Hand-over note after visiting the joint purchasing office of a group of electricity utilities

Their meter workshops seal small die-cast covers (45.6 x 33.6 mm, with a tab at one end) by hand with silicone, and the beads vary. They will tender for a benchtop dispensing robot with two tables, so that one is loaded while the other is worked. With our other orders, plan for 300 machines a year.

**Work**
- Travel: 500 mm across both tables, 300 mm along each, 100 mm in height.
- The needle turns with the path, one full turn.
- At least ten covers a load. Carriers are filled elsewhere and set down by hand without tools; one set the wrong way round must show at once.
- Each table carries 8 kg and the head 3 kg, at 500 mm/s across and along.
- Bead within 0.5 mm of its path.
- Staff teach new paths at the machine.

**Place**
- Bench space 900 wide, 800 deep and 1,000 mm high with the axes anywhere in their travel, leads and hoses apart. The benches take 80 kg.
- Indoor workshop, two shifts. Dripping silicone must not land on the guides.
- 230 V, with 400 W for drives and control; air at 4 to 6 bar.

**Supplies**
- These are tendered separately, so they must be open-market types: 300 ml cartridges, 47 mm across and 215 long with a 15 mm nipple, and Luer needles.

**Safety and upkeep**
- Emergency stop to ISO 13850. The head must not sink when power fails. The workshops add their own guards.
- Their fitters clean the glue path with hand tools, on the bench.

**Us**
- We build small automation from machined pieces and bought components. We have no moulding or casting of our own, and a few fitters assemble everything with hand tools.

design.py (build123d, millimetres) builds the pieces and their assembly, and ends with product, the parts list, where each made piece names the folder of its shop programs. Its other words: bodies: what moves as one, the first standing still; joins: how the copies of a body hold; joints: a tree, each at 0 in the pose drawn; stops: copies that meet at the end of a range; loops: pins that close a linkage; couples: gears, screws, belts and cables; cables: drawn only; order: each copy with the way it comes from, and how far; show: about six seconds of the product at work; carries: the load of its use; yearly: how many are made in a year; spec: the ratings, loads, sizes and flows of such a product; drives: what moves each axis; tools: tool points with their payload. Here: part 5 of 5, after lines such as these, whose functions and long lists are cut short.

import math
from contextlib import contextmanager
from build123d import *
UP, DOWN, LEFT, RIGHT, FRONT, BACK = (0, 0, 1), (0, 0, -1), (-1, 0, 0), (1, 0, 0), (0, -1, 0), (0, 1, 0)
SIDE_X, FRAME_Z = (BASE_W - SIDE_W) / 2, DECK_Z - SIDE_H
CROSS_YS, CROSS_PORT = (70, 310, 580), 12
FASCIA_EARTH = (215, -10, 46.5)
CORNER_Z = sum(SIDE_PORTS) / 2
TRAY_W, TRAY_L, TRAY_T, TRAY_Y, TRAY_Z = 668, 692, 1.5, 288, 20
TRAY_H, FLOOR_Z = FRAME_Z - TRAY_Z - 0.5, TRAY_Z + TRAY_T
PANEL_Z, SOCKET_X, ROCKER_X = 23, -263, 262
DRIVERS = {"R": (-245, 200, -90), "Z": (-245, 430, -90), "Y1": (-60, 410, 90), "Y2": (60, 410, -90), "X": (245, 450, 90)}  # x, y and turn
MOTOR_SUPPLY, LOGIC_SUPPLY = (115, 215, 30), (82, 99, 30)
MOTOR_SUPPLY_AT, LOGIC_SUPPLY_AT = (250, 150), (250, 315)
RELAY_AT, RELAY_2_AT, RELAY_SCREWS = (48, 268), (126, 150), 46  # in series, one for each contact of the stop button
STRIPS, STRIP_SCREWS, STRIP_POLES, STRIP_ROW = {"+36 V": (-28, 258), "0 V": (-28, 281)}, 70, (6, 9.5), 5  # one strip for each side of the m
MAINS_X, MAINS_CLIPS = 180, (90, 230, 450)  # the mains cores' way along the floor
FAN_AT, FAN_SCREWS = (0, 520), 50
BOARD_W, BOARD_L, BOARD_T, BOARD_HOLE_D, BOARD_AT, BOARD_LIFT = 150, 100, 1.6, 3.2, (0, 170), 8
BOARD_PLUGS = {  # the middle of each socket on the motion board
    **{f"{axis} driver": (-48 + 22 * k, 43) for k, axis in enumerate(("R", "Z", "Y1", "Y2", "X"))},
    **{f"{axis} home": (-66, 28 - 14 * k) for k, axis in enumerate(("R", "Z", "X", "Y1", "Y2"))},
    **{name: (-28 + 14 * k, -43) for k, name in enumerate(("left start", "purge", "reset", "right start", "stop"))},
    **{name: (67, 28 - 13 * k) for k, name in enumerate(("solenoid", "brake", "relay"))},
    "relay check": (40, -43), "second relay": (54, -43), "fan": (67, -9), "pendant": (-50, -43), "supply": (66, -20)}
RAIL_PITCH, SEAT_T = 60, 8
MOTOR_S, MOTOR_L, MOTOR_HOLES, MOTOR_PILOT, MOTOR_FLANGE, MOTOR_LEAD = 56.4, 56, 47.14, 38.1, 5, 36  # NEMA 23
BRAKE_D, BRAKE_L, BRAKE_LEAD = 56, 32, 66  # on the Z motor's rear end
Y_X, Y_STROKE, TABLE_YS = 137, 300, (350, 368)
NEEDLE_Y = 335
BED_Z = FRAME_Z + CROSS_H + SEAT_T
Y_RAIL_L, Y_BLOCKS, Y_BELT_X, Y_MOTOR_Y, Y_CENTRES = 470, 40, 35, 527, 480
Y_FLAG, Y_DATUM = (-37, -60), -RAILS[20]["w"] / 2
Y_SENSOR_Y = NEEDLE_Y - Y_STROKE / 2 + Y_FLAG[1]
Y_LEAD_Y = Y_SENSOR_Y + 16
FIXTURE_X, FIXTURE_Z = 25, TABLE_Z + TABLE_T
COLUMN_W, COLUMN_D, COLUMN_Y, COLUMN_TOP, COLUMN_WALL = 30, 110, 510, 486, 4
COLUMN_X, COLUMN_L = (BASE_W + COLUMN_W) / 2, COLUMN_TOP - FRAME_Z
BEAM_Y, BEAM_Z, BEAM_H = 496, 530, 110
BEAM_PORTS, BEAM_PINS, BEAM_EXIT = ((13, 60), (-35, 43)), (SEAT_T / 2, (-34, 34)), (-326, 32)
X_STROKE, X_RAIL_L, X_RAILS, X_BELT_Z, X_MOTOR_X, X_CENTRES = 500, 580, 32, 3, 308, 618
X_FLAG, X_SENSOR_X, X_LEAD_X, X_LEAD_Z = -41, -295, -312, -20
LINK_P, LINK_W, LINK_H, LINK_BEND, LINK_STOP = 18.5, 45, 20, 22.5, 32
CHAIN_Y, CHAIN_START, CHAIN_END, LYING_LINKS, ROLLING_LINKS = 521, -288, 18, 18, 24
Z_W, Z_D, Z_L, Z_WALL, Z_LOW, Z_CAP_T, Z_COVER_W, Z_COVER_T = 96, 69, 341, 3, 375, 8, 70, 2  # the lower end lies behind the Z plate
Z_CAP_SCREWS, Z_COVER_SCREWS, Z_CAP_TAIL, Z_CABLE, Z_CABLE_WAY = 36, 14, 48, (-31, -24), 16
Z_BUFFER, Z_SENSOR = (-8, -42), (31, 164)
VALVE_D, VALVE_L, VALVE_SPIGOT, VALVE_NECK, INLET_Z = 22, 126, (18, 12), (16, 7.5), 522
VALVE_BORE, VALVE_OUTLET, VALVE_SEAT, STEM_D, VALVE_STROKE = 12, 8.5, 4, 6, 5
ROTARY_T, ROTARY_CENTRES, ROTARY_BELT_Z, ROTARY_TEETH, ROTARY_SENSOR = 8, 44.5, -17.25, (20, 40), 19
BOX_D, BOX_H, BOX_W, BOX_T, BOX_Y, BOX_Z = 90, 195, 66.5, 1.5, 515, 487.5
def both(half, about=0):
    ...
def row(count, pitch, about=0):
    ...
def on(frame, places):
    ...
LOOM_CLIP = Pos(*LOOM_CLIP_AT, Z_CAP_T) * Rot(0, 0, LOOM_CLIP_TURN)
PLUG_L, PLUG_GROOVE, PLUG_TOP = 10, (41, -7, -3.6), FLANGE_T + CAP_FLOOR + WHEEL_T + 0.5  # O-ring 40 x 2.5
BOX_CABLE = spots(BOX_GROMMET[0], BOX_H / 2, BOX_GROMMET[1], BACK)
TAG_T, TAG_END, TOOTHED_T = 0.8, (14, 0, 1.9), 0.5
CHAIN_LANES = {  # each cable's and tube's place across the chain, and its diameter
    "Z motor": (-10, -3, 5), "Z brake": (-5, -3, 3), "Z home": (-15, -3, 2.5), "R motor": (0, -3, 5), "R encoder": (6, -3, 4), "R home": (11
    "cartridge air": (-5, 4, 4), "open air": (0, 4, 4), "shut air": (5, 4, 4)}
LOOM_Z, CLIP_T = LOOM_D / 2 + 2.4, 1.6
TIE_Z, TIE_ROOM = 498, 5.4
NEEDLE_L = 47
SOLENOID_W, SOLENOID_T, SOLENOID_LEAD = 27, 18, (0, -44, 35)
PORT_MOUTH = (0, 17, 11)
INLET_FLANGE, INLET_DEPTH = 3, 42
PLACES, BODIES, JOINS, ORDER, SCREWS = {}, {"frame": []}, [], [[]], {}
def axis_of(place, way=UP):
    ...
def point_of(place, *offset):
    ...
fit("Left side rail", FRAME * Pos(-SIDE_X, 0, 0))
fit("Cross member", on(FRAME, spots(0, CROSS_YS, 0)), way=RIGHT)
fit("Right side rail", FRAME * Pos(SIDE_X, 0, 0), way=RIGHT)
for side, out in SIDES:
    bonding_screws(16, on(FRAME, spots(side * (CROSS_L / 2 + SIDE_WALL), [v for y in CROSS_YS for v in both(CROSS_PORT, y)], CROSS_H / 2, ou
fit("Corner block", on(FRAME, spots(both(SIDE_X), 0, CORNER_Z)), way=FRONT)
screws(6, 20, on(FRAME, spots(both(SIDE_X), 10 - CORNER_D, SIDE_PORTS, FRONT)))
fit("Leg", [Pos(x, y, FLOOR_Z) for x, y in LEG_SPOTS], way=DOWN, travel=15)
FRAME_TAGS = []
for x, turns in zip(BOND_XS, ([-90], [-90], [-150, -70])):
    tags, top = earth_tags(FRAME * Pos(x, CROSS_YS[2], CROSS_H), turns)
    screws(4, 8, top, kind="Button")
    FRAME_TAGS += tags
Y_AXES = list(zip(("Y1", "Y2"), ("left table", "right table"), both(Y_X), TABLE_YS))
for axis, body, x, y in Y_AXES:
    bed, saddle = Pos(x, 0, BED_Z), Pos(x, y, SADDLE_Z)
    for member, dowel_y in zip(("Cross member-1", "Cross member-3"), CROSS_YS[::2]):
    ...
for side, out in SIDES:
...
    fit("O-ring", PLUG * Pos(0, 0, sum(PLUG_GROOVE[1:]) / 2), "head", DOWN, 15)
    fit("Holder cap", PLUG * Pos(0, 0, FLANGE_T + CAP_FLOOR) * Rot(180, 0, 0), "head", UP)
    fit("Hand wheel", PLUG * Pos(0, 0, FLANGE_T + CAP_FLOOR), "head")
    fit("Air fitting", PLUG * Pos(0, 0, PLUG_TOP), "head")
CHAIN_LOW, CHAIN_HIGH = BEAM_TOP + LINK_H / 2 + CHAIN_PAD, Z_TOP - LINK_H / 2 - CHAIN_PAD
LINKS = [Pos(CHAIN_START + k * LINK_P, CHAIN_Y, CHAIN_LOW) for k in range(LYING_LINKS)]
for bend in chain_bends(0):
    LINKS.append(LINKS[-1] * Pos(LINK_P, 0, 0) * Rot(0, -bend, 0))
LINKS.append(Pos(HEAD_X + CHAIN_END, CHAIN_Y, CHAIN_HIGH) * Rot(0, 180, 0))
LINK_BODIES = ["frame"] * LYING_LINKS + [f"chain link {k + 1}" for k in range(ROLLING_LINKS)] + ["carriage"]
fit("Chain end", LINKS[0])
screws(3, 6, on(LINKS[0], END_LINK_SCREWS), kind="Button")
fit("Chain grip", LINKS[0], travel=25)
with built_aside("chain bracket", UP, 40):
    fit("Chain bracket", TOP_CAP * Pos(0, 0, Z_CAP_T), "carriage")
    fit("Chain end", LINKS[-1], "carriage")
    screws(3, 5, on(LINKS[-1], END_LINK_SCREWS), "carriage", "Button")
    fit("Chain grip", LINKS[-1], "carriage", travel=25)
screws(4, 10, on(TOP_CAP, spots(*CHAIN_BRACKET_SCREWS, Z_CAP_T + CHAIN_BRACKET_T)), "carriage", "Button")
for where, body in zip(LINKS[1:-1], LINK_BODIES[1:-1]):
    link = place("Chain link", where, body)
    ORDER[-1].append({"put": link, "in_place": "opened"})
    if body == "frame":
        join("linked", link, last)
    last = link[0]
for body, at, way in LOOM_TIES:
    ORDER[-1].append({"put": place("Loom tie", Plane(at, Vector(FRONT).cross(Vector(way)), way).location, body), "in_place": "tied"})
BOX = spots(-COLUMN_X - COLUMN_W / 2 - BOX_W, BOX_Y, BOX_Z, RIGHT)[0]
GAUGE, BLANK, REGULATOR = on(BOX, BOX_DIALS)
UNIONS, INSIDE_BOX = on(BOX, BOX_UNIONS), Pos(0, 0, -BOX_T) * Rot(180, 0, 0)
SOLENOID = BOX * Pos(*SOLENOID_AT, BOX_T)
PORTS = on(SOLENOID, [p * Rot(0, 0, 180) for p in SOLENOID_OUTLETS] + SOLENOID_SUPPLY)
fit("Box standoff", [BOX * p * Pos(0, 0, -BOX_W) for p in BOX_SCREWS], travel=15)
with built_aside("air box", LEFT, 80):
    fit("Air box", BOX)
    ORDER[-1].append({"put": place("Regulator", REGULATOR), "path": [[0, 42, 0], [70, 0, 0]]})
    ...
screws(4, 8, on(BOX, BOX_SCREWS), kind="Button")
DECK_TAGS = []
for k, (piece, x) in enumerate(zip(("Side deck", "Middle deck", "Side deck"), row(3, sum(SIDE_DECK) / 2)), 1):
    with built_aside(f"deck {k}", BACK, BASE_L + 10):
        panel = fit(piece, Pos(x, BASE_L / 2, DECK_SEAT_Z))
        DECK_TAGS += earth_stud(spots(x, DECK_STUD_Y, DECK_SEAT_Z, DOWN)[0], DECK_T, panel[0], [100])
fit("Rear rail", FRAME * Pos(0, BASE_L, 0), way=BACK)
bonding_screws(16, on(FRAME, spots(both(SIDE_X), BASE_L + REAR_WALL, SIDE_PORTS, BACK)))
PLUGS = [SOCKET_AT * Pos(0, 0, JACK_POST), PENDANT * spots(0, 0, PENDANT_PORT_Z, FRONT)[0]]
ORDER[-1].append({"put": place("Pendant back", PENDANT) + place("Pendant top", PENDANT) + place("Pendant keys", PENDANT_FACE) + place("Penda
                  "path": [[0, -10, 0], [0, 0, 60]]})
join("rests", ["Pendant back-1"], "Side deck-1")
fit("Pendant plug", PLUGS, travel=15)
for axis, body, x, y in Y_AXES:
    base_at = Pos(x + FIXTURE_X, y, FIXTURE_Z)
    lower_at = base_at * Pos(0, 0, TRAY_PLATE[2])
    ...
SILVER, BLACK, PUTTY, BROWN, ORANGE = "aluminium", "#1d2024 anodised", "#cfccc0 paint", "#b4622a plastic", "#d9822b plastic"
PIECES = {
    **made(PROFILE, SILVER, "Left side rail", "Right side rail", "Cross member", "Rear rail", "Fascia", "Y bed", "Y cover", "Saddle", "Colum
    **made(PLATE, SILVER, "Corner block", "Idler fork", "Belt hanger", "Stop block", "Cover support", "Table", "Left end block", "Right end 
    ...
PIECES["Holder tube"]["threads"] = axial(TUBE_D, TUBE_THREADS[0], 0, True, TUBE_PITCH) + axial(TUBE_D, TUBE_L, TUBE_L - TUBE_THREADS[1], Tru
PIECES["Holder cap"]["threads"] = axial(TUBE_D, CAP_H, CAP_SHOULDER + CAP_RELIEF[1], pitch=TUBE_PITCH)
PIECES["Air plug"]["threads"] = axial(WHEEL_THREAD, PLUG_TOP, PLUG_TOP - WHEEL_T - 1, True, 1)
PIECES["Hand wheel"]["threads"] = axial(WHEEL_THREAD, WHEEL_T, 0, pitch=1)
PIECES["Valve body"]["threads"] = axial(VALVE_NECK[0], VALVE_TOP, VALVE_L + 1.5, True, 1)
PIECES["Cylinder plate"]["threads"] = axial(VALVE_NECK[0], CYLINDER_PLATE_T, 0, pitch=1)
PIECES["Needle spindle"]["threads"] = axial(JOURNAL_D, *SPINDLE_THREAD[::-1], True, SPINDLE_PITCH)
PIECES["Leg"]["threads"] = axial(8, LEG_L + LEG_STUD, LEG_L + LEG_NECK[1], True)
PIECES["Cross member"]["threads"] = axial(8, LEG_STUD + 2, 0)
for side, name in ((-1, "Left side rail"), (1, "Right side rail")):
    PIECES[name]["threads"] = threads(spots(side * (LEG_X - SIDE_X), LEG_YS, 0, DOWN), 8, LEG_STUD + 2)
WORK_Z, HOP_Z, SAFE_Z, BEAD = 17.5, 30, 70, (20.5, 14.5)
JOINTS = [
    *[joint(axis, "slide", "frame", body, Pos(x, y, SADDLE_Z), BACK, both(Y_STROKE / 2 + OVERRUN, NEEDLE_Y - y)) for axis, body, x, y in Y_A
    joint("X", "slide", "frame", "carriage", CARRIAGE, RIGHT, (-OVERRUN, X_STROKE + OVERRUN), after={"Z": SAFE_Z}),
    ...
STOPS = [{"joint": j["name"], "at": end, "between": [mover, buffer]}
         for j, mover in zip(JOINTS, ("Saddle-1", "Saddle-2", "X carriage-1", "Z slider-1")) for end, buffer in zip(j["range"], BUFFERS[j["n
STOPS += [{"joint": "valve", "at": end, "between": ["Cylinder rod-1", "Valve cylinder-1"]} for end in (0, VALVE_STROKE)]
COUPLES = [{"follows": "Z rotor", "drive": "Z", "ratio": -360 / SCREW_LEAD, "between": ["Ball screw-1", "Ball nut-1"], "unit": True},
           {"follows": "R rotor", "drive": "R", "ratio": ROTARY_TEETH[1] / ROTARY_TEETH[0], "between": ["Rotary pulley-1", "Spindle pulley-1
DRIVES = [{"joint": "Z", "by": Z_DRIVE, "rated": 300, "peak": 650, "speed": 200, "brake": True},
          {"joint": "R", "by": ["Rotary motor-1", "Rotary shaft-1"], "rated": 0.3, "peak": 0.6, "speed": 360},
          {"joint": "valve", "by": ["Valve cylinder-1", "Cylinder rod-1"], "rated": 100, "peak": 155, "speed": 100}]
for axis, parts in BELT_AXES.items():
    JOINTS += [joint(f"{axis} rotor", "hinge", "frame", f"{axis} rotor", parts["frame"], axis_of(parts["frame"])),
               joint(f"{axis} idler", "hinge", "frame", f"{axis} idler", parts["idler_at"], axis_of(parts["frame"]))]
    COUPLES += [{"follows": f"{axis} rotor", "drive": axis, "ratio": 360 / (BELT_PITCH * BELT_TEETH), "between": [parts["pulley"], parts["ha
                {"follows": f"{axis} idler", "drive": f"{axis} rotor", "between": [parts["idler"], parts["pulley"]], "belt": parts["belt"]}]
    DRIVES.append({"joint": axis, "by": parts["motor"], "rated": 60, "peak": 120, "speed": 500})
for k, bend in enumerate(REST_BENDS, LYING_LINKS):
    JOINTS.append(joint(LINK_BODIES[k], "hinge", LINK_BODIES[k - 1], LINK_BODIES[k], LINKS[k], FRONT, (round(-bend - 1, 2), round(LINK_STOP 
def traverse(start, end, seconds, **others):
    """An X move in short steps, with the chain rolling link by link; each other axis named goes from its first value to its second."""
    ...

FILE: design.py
def bead(x, y, sense):
    """Lays silicone round the rim of the workpiece at X and Y1, while the needle makes one turn."""
    (left, right), (start, far), turn = both(BEAD[0], x), both(sense * BEAD[1], y), row(5, sense * 90)
    return [{"move": {"valve": VALVE_STROKE}, "seconds": 0.05},
            *traverse(left, right, 0.35, R=turn[0:2]), {"move": {"Y1": far, "R": turn[2]}, "seconds": 0.25, "steady": True},
            *traverse(right, left, 0.35, R=turn[2:4]), {"move": {"Y1": start, "R": turn[4]}, "seconds": 0.25, "steady": True},
            {"move": {"valve": 0}, "seconds": 0.05}]


FIRST_X, SECOND_X = (point_of(work)[0] - point_of(NEEDLE)[0] for work in PLACES["Workpiece"])
ROW_Y = NEEDLE_Y - point_of(PLACES["Workpiece"][0])[1]
SHOW = [{"move": {"Z": SAFE_Z, "R": -180}, "seconds": 0.6},
        *traverse(0, FIRST_X - BEAD[0], 0.6, Y1=(0, ROW_Y - BEAD[1]), Y2=(0, -170)),
        {"move": {"Z": WORK_Z}, "seconds": 0.4}, *bead(FIRST_X, ROW_Y, 1), {"move": {"Z": HOP_Z}, "seconds": 0.1},
        *traverse(FIRST_X - BEAD[0], SECOND_X - BEAD[0], 0.25, Y1=both(BEAD[1], ROW_Y)),
        {"move": {"Z": WORK_Z}, "seconds": 0.1}, *bead(SECOND_X, ROW_Y, -1), {"move": {"Z": SAFE_Z}, "seconds": 0.4},
        *traverse(SECOND_X - BEAD[0], SECOND_X + 2 * Y_X, 1.1, Y1=(ROW_Y + BEAD[1], -160), Y2=(-170, 58))]  # the tables change over

# ---------------------------------------------------------------- cables and air tubes

CABLES = []
DARK, GREY, EARTH, PALE = "black rubber", "grey plastic", "green plastic", "#e9e6dc plastic"
LOW_LANE = 45  # the height at which cables pass under the cross members


def held(body, *points):
    return [(body, Vector(p)) for p in points]


def laid(d, *points, body="frame"):
    """A run through corners, each bent at four diameters where there is room."""
    corners, run = [Vector(p) for p in points], []
    for before, corner, after in zip(corners, corners[1:], corners[2:]):
        for other, sense in ((before, -1), (after, 1)):
            way = (other - corner).normalized()
            run.append((body, corner + way * min(4 * d, 0.48 * (before - corner).length, 0.48 * (after - corner).length), way * sense))
    return [(body, corners[0], corners[1] - corners[0]), *run, (body, corners[-1], corners[-1] - corners[-2])]


def cable(d, finish, run):
    through = []
    for k, (body, point, *way) in enumerate(run):
        way = way[0] if way else run[min(k + 1, len(run) - 1)][1] - run[max(k - 1, 0)][1]
        through.append([body, [round(v, 2) for v in point], [round(v, 3) for v in way.normalized()]])
    CABLES.append({"d": d, "finish": finish, "through": through})


def from_board(socket, height):
    x, y, z = point_of(BOARD, *BOARD_PLUGS[socket], BOARD_T)
    return [(x, y, z), (x, y, height)]


def from_driver(axis, across, height):
    x, y, z = point_of(DRIVER_AT[axis], across, -42.5, 22)
    return [(x, y, z), (x, y, height)]


def to_driver(start, axis, across, lane, height):
    """Aside to a lane under the beds, along it below the middle cross member, and down into the driver's plug."""
    end = from_driver(axis, across, height)[::-1]
    if end[0][1] < CROSS_YS[1]:
        return [*start, *end]
    return [*start, (lane, start[0][1], LOW_LANE), (lane, CROSS_YS[1] + 40, LOW_LANE), (lane, end[0][1], height), *end]


def to_column(socket, height, lane, a, b):
    """From the board along a lane under the left bed to the hole in the side rail."""
    start, z = from_board(socket, height), FRAME_Z + CORNER_Z + b
    return [*start, (lane, start[0][1], height), (lane, CROSS_YS[1] + 40, height), *[(x, COLUMN_Y + a, z - under) for x, under in ((lane, 9), (-220, 9), (-260, 0))]]


def from_supply(at, size, terminals, terminal, height):
    x, y = at[0] + row(terminals, 9.5)[terminal], at[1] + size[1] / 2 - 7
    return [(x, y, FLOOR_Z + 18), (x, y, height)]


def from_strip(rail, pole, side, height):
    x, y = STRIPS[rail][0] + row(*STRIP_POLES)[pole], STRIPS[rail][1] + STRIP_ROW * side
    return [(x, y, FLOOR_Z + 16), (x, y, height)]


def from_relay(x, y, height, at=RELAY_AT):
    return [(at[0] + x, at[1] + y, z) for z in (FLOOR_Z + 30, height)]


def in_mains_clips(count, x, z):
    """Through that many clips, from the front; x and z set the core's place in them."""
    return [(MAINS_X + x, y, FLOOR_Z + LOOM_Z + z) for y in (MAINS_CLIPS[0] - 60, MAINS_CLIPS[count - 1] + 25)]


def from_tag(tag):
    return [point_of(tag * Pos(lead, 0, 0), *TAG_END) for lead in (0, 18)]


def up_column(side, a, b):
    """Through the side rail, up the column and into the end block; a and b set the cable's lane."""
    y, z, x = COLUMN_Y + a, FRAME_Z + CORNER_Z + b, side * (COLUMN_X - b)
    return [(side * 295, y, z), (x + 3 * side, y, z), (x, y, 200), (x, y + 17, 440), (x, y + 17, COLUMN_TOP + 8)]


def out_of_beam(a, b, height):
    x, y = BEAM_EXIT[0] - b, COLUMN_Y + 17 + a
    return [(x, y, COLUMN_TOP + 45), (x, y, height)]


def in_chain(name):
    y, z, _ = CHAIN_LANES[name]
    return [(body, Vector(point_of(link, LINK_P / 2, y, z)), Vector(axis_of(link, RIGHT))) for k, (body, link) in enumerate(zip(LINK_BODIES, LINKS))
            if k == 0 or k >= LYING_LINKS - 1]


def through_chain(name, start, a, b, end):
    y, z, d = CHAIN_LANES[name]
    cable(d, DARK, laid(d, *start, *up_column(-1, a, b), *out_of_beam(a, b, CHAIN_LOW + z + 12), (CHAIN_START, CHAIN_Y + y, CHAIN_LOW + z))[:-1] + in_chain(name) + end)


def in_clip(x, z):
    clip = TOP_CAP * LOOM_CLIP
    return [("carriage", Vector(point_of(clip, x, y, LOOM_Z + z)), Vector(axis_of(clip, FRONT))) for y in (8, -8)]


def in_tie(d, turn):
    return [("head", Vector(point_of(VALVE_AXIS * Rot(0, 0, turn), 0, -(VALVE_D + d) / 2 - 0.1, TIE_Z)), Vector(DOWN))]


BIG, SMALL = (MOTOR_SUPPLY_AT, MOTOR_SUPPLY, 9), (LOGIC_SUPPLY_AT, LOGIC_SUPPLY, 5)
for k, colour in enumerate(("brown plastic", "blue plastic")):  # live and neutral: double-insulated cores, clipped to the floor
    inlet, near, far = point_of(INLET_AT, 14 * k - 7, 0, -INLET_DEPTH), point_of(ROCKER_AT, -8, 10 * k - 5, -22), point_of(ROCKER_AT, 8, 10 * k - 5, -22)
    z, high = 4 * k - 3, 68 + 5 * k
    fed, switched, logic = in_mains_clips(3, -2, z), in_mains_clips(2, 2, z), from_supply(*SMALL, -1 - k, 58)
    low = fed[0][2]
    cable(3.4, colour, laid(3.4, inlet, (inlet[0], 572, inlet[2]), (215, 552, low), (fed[0][0], 510, low), *fed[::-1], (near[0], -15, near[2]), near))
    cable(3.4, colour, laid(3.4, far, (far[0], 0, far[2]), (215, 24, low), *switched, (switched[0][0], 380, low), (logic[0][0], 380, low), (logic[0][0], 380, 58), *logic[::-1]))
    cable(3.4, colour, laid(3.4, *logic, (200 - 4 * k, 352, 58), (200 - 4 * k, 340, 40), (200 - 4 * k, 280, 40), (150, 276, high), *from_relay(12 - 8 * k, 8, high)[::-1]))
    cable(3.4, colour, laid(3.4, *from_relay(12 - 8 * k, -6, high), *from_relay(12 - 8 * k, 8, high, RELAY_2_AT)[::-1]))
    cable(3.4, colour, laid(3.4, *from_relay(12 - 8 * k, -6, high, RELAY_2_AT), *from_supply(*BIG, -1 - k, high)[::-1]))
cable(2.6, EARTH, laid(2.6, *[point_of(INLET_AT, 0, -9, -INLET_DEPTH - lead) for lead in (0, 12)], *from_tag(TRAY_TAGS[0])[::-1]))
cable(2.6, EARTH, laid(2.6, *from_tag(TRAY_TAGS[1]), *[(MAINS_X, y, FLOOR_Z + LOOM_Z + 4) for y in (490, 268)], (MAINS_X, 246, 56), *from_supply(*BIG, -3, 58)[::-1]))
cable(2.6, EARTH, laid(2.6, *from_supply(*BIG, -3, 58), *from_supply(*SMALL, -3, 58)[::-1]))
cable(2.6, EARTH, laid(2.6, *from_tag(TRAY_TAGS[2]), (296, 548, 60), *from_tag(FRAME_TAGS[3])[::-1]))
cable(2.6, EARTH, laid(2.6, *from_tag(TRAY_TAGS[3]), (205, -5, 62), (FASCIA_EARTH[0], 36, 80), *from_tag(FASCIA_TAGS[0])[::-1]))
for low, high in zip(FRAME_TAGS, DECK_TAGS):  # with slack to draw the panel out as far as its nut
    (x, y, z), top = from_tag(low)[1], from_tag(high)[1]
    cable(2.6, EARTH, laid(2.6, *from_tag(low), (x, y - 35, z), (top[0] - 10, y - 35, top[2] - 4), *from_tag(high)[::-1]))
DRIVER_LANES = dict(zip(DRIVERS, (0, -160, -130, 125, 150)))
for side, (rail, colour, terminal) in enumerate((("+36 V", "red plastic", 0), ("0 V", "black plastic", 3))):  # each rail to its own strip, and on to every driver
    cable(3, colour, laid(3, *from_supply(*BIG, terminal, 80 + 5 * side), *from_strip(rail, 5, 1, 80 + 5 * side)[::-1]))
    for pole, (axis, lane) in enumerate(DRIVER_LANES.items()):
        start = from_strip(rail, pole, 1, 58 + 3 * pole)
        cable(2.6, colour, laid(2.6, *to_driver(start, axis, 8 + 5 * side, lane - 3 * side, 74)))
cable(4, GREY, laid(4, *from_supply(*SMALL, 0, 68), (175, 357, LOW_LANE), (175, 236, LOW_LANE), *from_board("supply", 64)[::-1]))  # 24 V
for axis, lane in DRIVER_LANES.items():  # step and direction
    cable(3.5, GREY, laid(3.5, *to_driver(from_board(f"{axis} driver", 66), axis, -27, lane + 6, 68)))
cable(2.5, GREY, laid(2.5, *from_board("relay", 70), *from_relay(-12, -8, 70)[::-1]))
cable(2.5, GREY, laid(2.5, *from_board("relay check", 75), *from_relay(-12, 8, 75)[::-1]))
cable(3, GREY, laid(3, *from_board("second relay", 70), *from_relay(-12, 0, 70, RELAY_2_AT)[::-1]))  # its coil and its mirror contact
for k, colour in zip(both(1), ("red plastic", "black plastic")):
    start = [(x + k, y, z) for x, y, z in from_board("fan", 56 - k)]
    cable(1.5, colour, laid(1.5, *start, (110, start[0][1], 56 - k), (110, 478, 30 - k), (FAN_AT[0], 478, 30 - k), (FAN_AT[0], FAN_AT[1] - 30, 30 - k)))
for k, (name, where, depth) in enumerate(zip(("left start", "purge", "reset", "right start", "stop"), BUTTONS + [STOP_AT], (30, 30, 30, 30, 36))):
    start, end, lane, front = from_board(name, 54), point_of(where, 0, 0, -depth), 75 + 4 * k, 18 + 4 * k
    cable(2.5, GREY, laid(2.5, *start, (lane, start[0][1], 54), (lane, front, 50), (end[0], front, 50), point_of(where, 0, 0, -depth - 18), end))
cable(3.5, GREY, laid(3.5, *from_board("pendant", 56), (40, 60, 50), (SOCKET_X, 20, TRAY_Z + PANEL_Z), point_of(SOCKET_AT, 0, 0, -14)))
for axis, body, x, y in Y_AXES:
    socket = (x + Y_BELT_X, Y_MOTOR_Y - MOTOR_S / 2 - 1.5, BED_Z - SEAT_T - MOTOR_LEAD)
    cable(5, DARK, laid(5, *from_driver(axis, 30, 82), (socket[0], 440, 76), (socket[0], 475, socket[2]), socket))
    x, y = x + Y_FLAG[0], Y_LEAD_Y
    cable(2.5, DARK, laid(2.5, *from_board(f"{axis} home", 74), (x, y, 74), (x, y, BED_Z + 9), (x, Y_SENSOR_Y + 6, BED_Z + 9)))
X_SOCKET = (X_MOTOR_X + 8, BEAM_Y + SEAT_T + MOTOR_LEAD, BEAM_Z + X_BELT_Z - MOTOR_S / 2 - 3)
cable(5, DARK, laid(5, *from_driver("X", 30, 84), (245, 470, 84), (245, COLUMN_Y, 90), *up_column(1, 0, 0)[:-1], (COLUMN_X, COLUMN_Y + 22, X_SOCKET[2]), X_SOCKET))
cable(2.5, DARK, laid(2.5, *to_column("X home", 58, -186, -6.5, -5.5), *up_column(-1, -6.5, -5.5)[:-1], (5 - COLUMN_X, 522, BEAM_Z + X_LEAD_Z),
                      (X_LEAD_X, 522, BEAM_Z + X_LEAD_Z), (X_LEAD_X, BEAM_Y - 9, BEAM_Z + X_LEAD_Z), (X_SENSOR_X - 6, BEAM_Y - 9, BEAM_Z - X_RAILS + 3)))
GROMMET = on(BOX, BOX_CABLE)[0]
cable(3, DARK, laid(3, *to_column("solenoid", 56, -178, 6.5, 5.5), *up_column(-1, 6.5, 5.5), *out_of_beam(6.5, 5.5, 615), point_of(GROMMET, 0, 0, 30), point_of(GROMMET, 0, 0, -20),
                    point_of(SOLENOID * Pos(0, 40, 0), *SOLENOID_LEAD), point_of(SOLENOID, *SOLENOID_LEAD)))

# Through the drag chain to the Z housing and the head
Z_HOLE, Z_SOCKET, Z_HOME = point_of(TOP_CAP, *Z_CABLE, Z_CAP_T), point_of(Z_MOTOR, 0, -MOTOR_S / 2 - 3, -MOTOR_LEAD - 4), point_of(HOUSING, Z_SENSOR[0] + 4, -16, Z_SENSOR[1] + 6)
through_chain("Z motor", [*from_driver("Z", 30, 84), (-235, 430, 86), (-235, COLUMN_Y - 5.5, 90)], -5.5, 0,
              laid(5, (-262, 511, 716), (-305, 505, 716), (-305, 470, 752), (Z_HOLE[0], Z_HOLE[1] - 2, 756), (Z_HOLE[0], Z_HOLE[1] - 2, 682), Z_SOCKET, body="carriage"))
through_chain("Z brake", to_column("brake", 52, -174, 0, 5.5), 0, 5.5,
              laid(3, (-262, 516, 716), (-309, 509, 715), (-310, 470, 758), *[(Z_HOLE[0] + 4.5, Z_HOLE[1] + 2.3, z) for z in (763, 706)],
                   point_of(Z_MOTOR, 0, -MOTOR_S / 2 - 2, -BRAKE_LEAD), body="carriage"))
through_chain("Z home", to_column("Z home", 54, -190, -6.5, 5.5), -6.5, 5.5,
              laid(2.5, (-262, 506, 716), (-302, 500, 718), (-300, 470, 742), (Z_HOLE[0], Z_HOLE[1] + 4, 744), (Z_HOLE[0], Z_HOLE[1] + 4, 634), (-272, 435, 614),
                   (-255, 435, 613), (Z_HOME[0], 435, 606), Z_HOME, body="carriage"))
HEAD_LOOM = held("carriage", (-262, 366, 744), (-232, 350, 737)) + held("head", (-204, 338, 685), (-199, 333, 645), (-195, 326, 607), (-203, 314, 564), (-221, 315, 531))
for name, start, a, b, clip, tie, shift, end in (
        ("R motor", [*from_driver("R", 30, 104), (-225, 240, 104), (-225, 400, 104), (-225, COLUMN_Y, 90)], 0, 0, (0, -3), 0, (0, 0, 0),
         [(-250, 299, 432), (-266, 299, 426), (-274, 309, 441)]),
        ("R encoder", [*from_driver("R", -16, 104), (-218, 260, 104), (-218, 400, 104), (-218, COLUMN_Y + 5.5, 90)], 5.5, 0, (-3.5, 0), 25, (3, -3.5, -1),
         [(-248, 294, 428), (-268, 294, 421), (-281, 309, 441)]),
        ("R home", to_column("R home", 50, -182, 5, -5.5), 5, -5.5, (-2.4, 3.4), -35, (-3, -3, -3),
         [(-244, 305, 425), (-228, 314, 412), (-204, 320, 416), (-204, 333, 424), point_of(SPINDLE, ROTARY_SENSOR, 0, 14.3)])):
    before, arch, after = ([(body, p + Vector(shift)) for body, p in run]
                           for run in (held("carriage", (-290, 518, 716), (-311, 480, 722), (-309, 435, 727)), HEAD_LOOM, held("head", (-241, 308, 460))))
    through_chain(name, start, a, b, before + in_clip(*clip) + arch + in_tie(CHAIN_LANES[name][2], tie) + after + held("head", *end))


def into_port(port):
    return [point_of(port * Pos(0, lead, 0), *PORT_MOUTH) for lead in (14, 4, -10)]


# Air: inlet -> regulator -> gauge, hand valve and cartridge; the regulator's through port -> solenoid valve -> both ports of the cylinder
cable(4, PALE, held("frame", point_of(UNIONS[3], 0, 0, -12), point_of(UNIONS[3], 0, 0, -25), point_of(REGULATOR, 0, -12, -BOX_T - 32)))
cable(4, PALE, held("frame", point_of(REGULATOR, 8, -14, -BOX_T - 32), point_of(BOX, 14, -36, 54), point_of(BOX, 35, -4, 58), *into_port(PORTS[2])))
cable(4, PALE, held("frame", point_of(REGULATOR, 17, -10, -22), point_of(BOX, -24, 0, 46), point_of(BOX, -19, 24, 40), point_of(GAUGE, -5, 0, -27)))
AIR_SOURCES = [[point_of(REGULATOR, 17, 8, -20), point_of(BOX, -27, 0, 14), point_of(BOX, -26, 28, 7), point_of(BOX, -17, 54, 11)],
               *[[*into_port(port)[::-1], point_of(BOX, x, y, 56), point_of(BOX, 27, 56, z)] for port, (x, y, z) in zip(PORTS, ((6, 22, 30), (4, 39, 48)))]]
AIR_ENDS = [held("carriage", (-280, 512, 709), (-304, 503, 720), (-290, 480, 736), (-235, 476, 736), point_of(COCK, 0, 36, 12), point_of(COCK, 0, 18, 12)),
            *[held("carriage", (-292, 523 + k, 710), (-316 - k, 482, 724), (-309 - k, 436, 734)) + in_clip(*clip) + held("carriage", (-259, 371 + k, 748), (-228, 356 + k, 741))
              + held("head", (-204 + 2 * k, 340, 690), (-203 + 3 * k, 318, 665 - 6 * k), point_of(elbow, 0, 30, 9), point_of(elbow, 0, 20, 9), point_of(elbow, 0, 10, 9))
              for k, elbow, clip in zip((0, 4.5), ELBOWS, ((3.5, 0), (1, 3.35)))]]
for k, (name, union, source, end) in enumerate(zip(("cartridge air", "open air", "shut air"), UNIONS, AIR_SOURCES, AIR_ENDS)):
    (x, y, z), arch = point_of(union), 88 - 14 * k
    cable(4, PALE, held("frame", *source, (x, y, z - 26), (x, y, z - 12)))
    cable(4, PALE, held("frame", (x, y, z + 8), (x, y, z + 25), (x + 14, y, z + 0.75 * arch), (-368, y, z + arch), (-340, 518, z + 0.6 * arch))
          + [("frame", Vector(point_of(LINKS[0], -6, *CHAIN_LANES[name][:2])), Vector(RIGHT))] + in_chain(name) + end)
cable(4, PALE, held("carriage", point_of(COCK, 6, 9, 26), point_of(COCK, 6, 9, 45), (-213, 422, 815), (-240, 385, 885))
      + held("head", (-290, 328, 885), point_of(PLUG, 0, 0, PLUG_TOP + 26), point_of(PLUG, 0, 0, PLUG_TOP + 4)))

cable(5.5, ORANGE, held("frame", point_of(PLUGS[1], 0, 0, 44), (-301, -31, 133), (-298, -69, 112), (-277, -89, 92), (-254, -91, 87), (-226, -81, 99), (-205, -48, 122), (-201, 8, 125),
                        (-204, 71, 122), (-222, 108, 121.5), (-245, 128, 121.5), (-290, 141, 122.5), (-317, 144, 123.2), (-351, 139, 123.2), (-383, 118, 110), (-412, 77, 70),
                        (-425, 40, 25), (-440, 55, 8), (-432, 88, 45), (-404, 115, 100), (-366, 124, 122), (-335, 130, 123.2), (-300, 131, 123), (-245, 115, 121.5),
                        (-213, 76, 127), (-195, 9, 125), (-195, -51, 118), (-214, -90, 70), (-240, -140, 40), (SOCKET_X, -135, TRAY_Z + PANEL_Z), point_of(PLUGS[0], 0, 0, 44)))

product = {
    "name": "Benchtop twin-table silicone dispensing robot",
    "yearly": 300,
    "pieces": PIECES,
    "bodies": BODIES,
    "joins": JOINS,
    "joints": JOINTS,
    "stops": STOPS,
    "couples": COUPLES,
    "loops": [{"between": LINK_BODIES[-2:], "at": point_of(LINKS[-1]), "axis": list(BACK)}],
    "drives": DRIVES,
    "tools": [{"on": "Needle-1", "at": point_of(NEEDLE, 0, 0, -NEEDLE_L), "payload_kg": 3},
              *[{"on": f"Table-{k}", "at": [x, y, FIXTURE_Z], "payload_kg": 8} for k, (_, _, x, y) in enumerate(Y_AXES, 1)]],
    "carries": [{"on": ["Nest plate-1"], "newtons": 80}, {"on": ["Nest plate-2"], "newtons": 80}],

    # 230 V, 2 A: inlet with fuse and filter -> rocker switch -> logic supply, and through both poles of each stop relay in turn -> motor supply.
    # Earth: inlet -> tray's rear stud -> supplies, rear cross member and deck panels; tray's front stud -> fascia; serrated washers bond the rest of the frame.
    # 36 V, 9.7 A: motor supply -> the +36 V strip (red) and the 0 V strip (black), each bridged by its jumper -> a red and a black 1.5 mm2 wire to each of five drivers.
    # 24 V, 2.1 A: logic supply -> motion board, which makes 5 V and 3.3 V and feeds sensors, solenoid valve, fan, relay coils, Z brake and pendant, 0.9 A in all.
    # Y1 and Y2 motors (2.8 A): their 4.2 A drivers, by 4 x 0.5 mm2 under the deck. X motor (2.8 A): its driver, up the right column, plugged before the motor goes in.
    # Z motor (2.8 A), R motor (1.5 A) and its encoder: their drivers, up the left column and through the drag chain.
    # Home sensors: the board's five home inputs; Y1 and Y2 through the beds, X up the left column, Z and R through the chain.
    # Four push buttons: the board's button inputs. Solenoid valve and fan: the board's 24 V outputs. Pendant: RS-232 by the front socket.
    # On the board, supply, coils, second relay, home sensors, drivers, stop button, contacts, fan and pendant each have a plug of their own series or pin count.
    # The stop button's two closed contacts feed one relay's coil each; brake, solenoid valve and the gate of the step lines need both. Pressed, it ends the pulses,
    # so that the motors brake on the supply's last charge, cuts all drives, brakes Z and shuts the glue. The board reads both relays' mirror contacts,
    # and closes the relays again only on reset, and only if both had opened. The supply's soft start then charges the drivers.
    "cables": CABLES,
    "order": ORDER[0],
    "show": SHOW,
    "spec": {
        "grams": 52000,
        "volts": 230, "watts": 400,
        "loads": [{"in": "Holder tube-1", "bar": 6}, {"in": "Valve body-1", "bar": 6}],
        "flows": [{"of": "silicone", "bar": 6, "in": point_of(ADAPTER, 0, 0, -25), "out": point_of(NEEDLE, 0, 0, 2 - NEEDLE_L), "open": {"valve": VALVE_STROKE}, "shut": {"valve": 0}, "bore": 1}],
    },
}
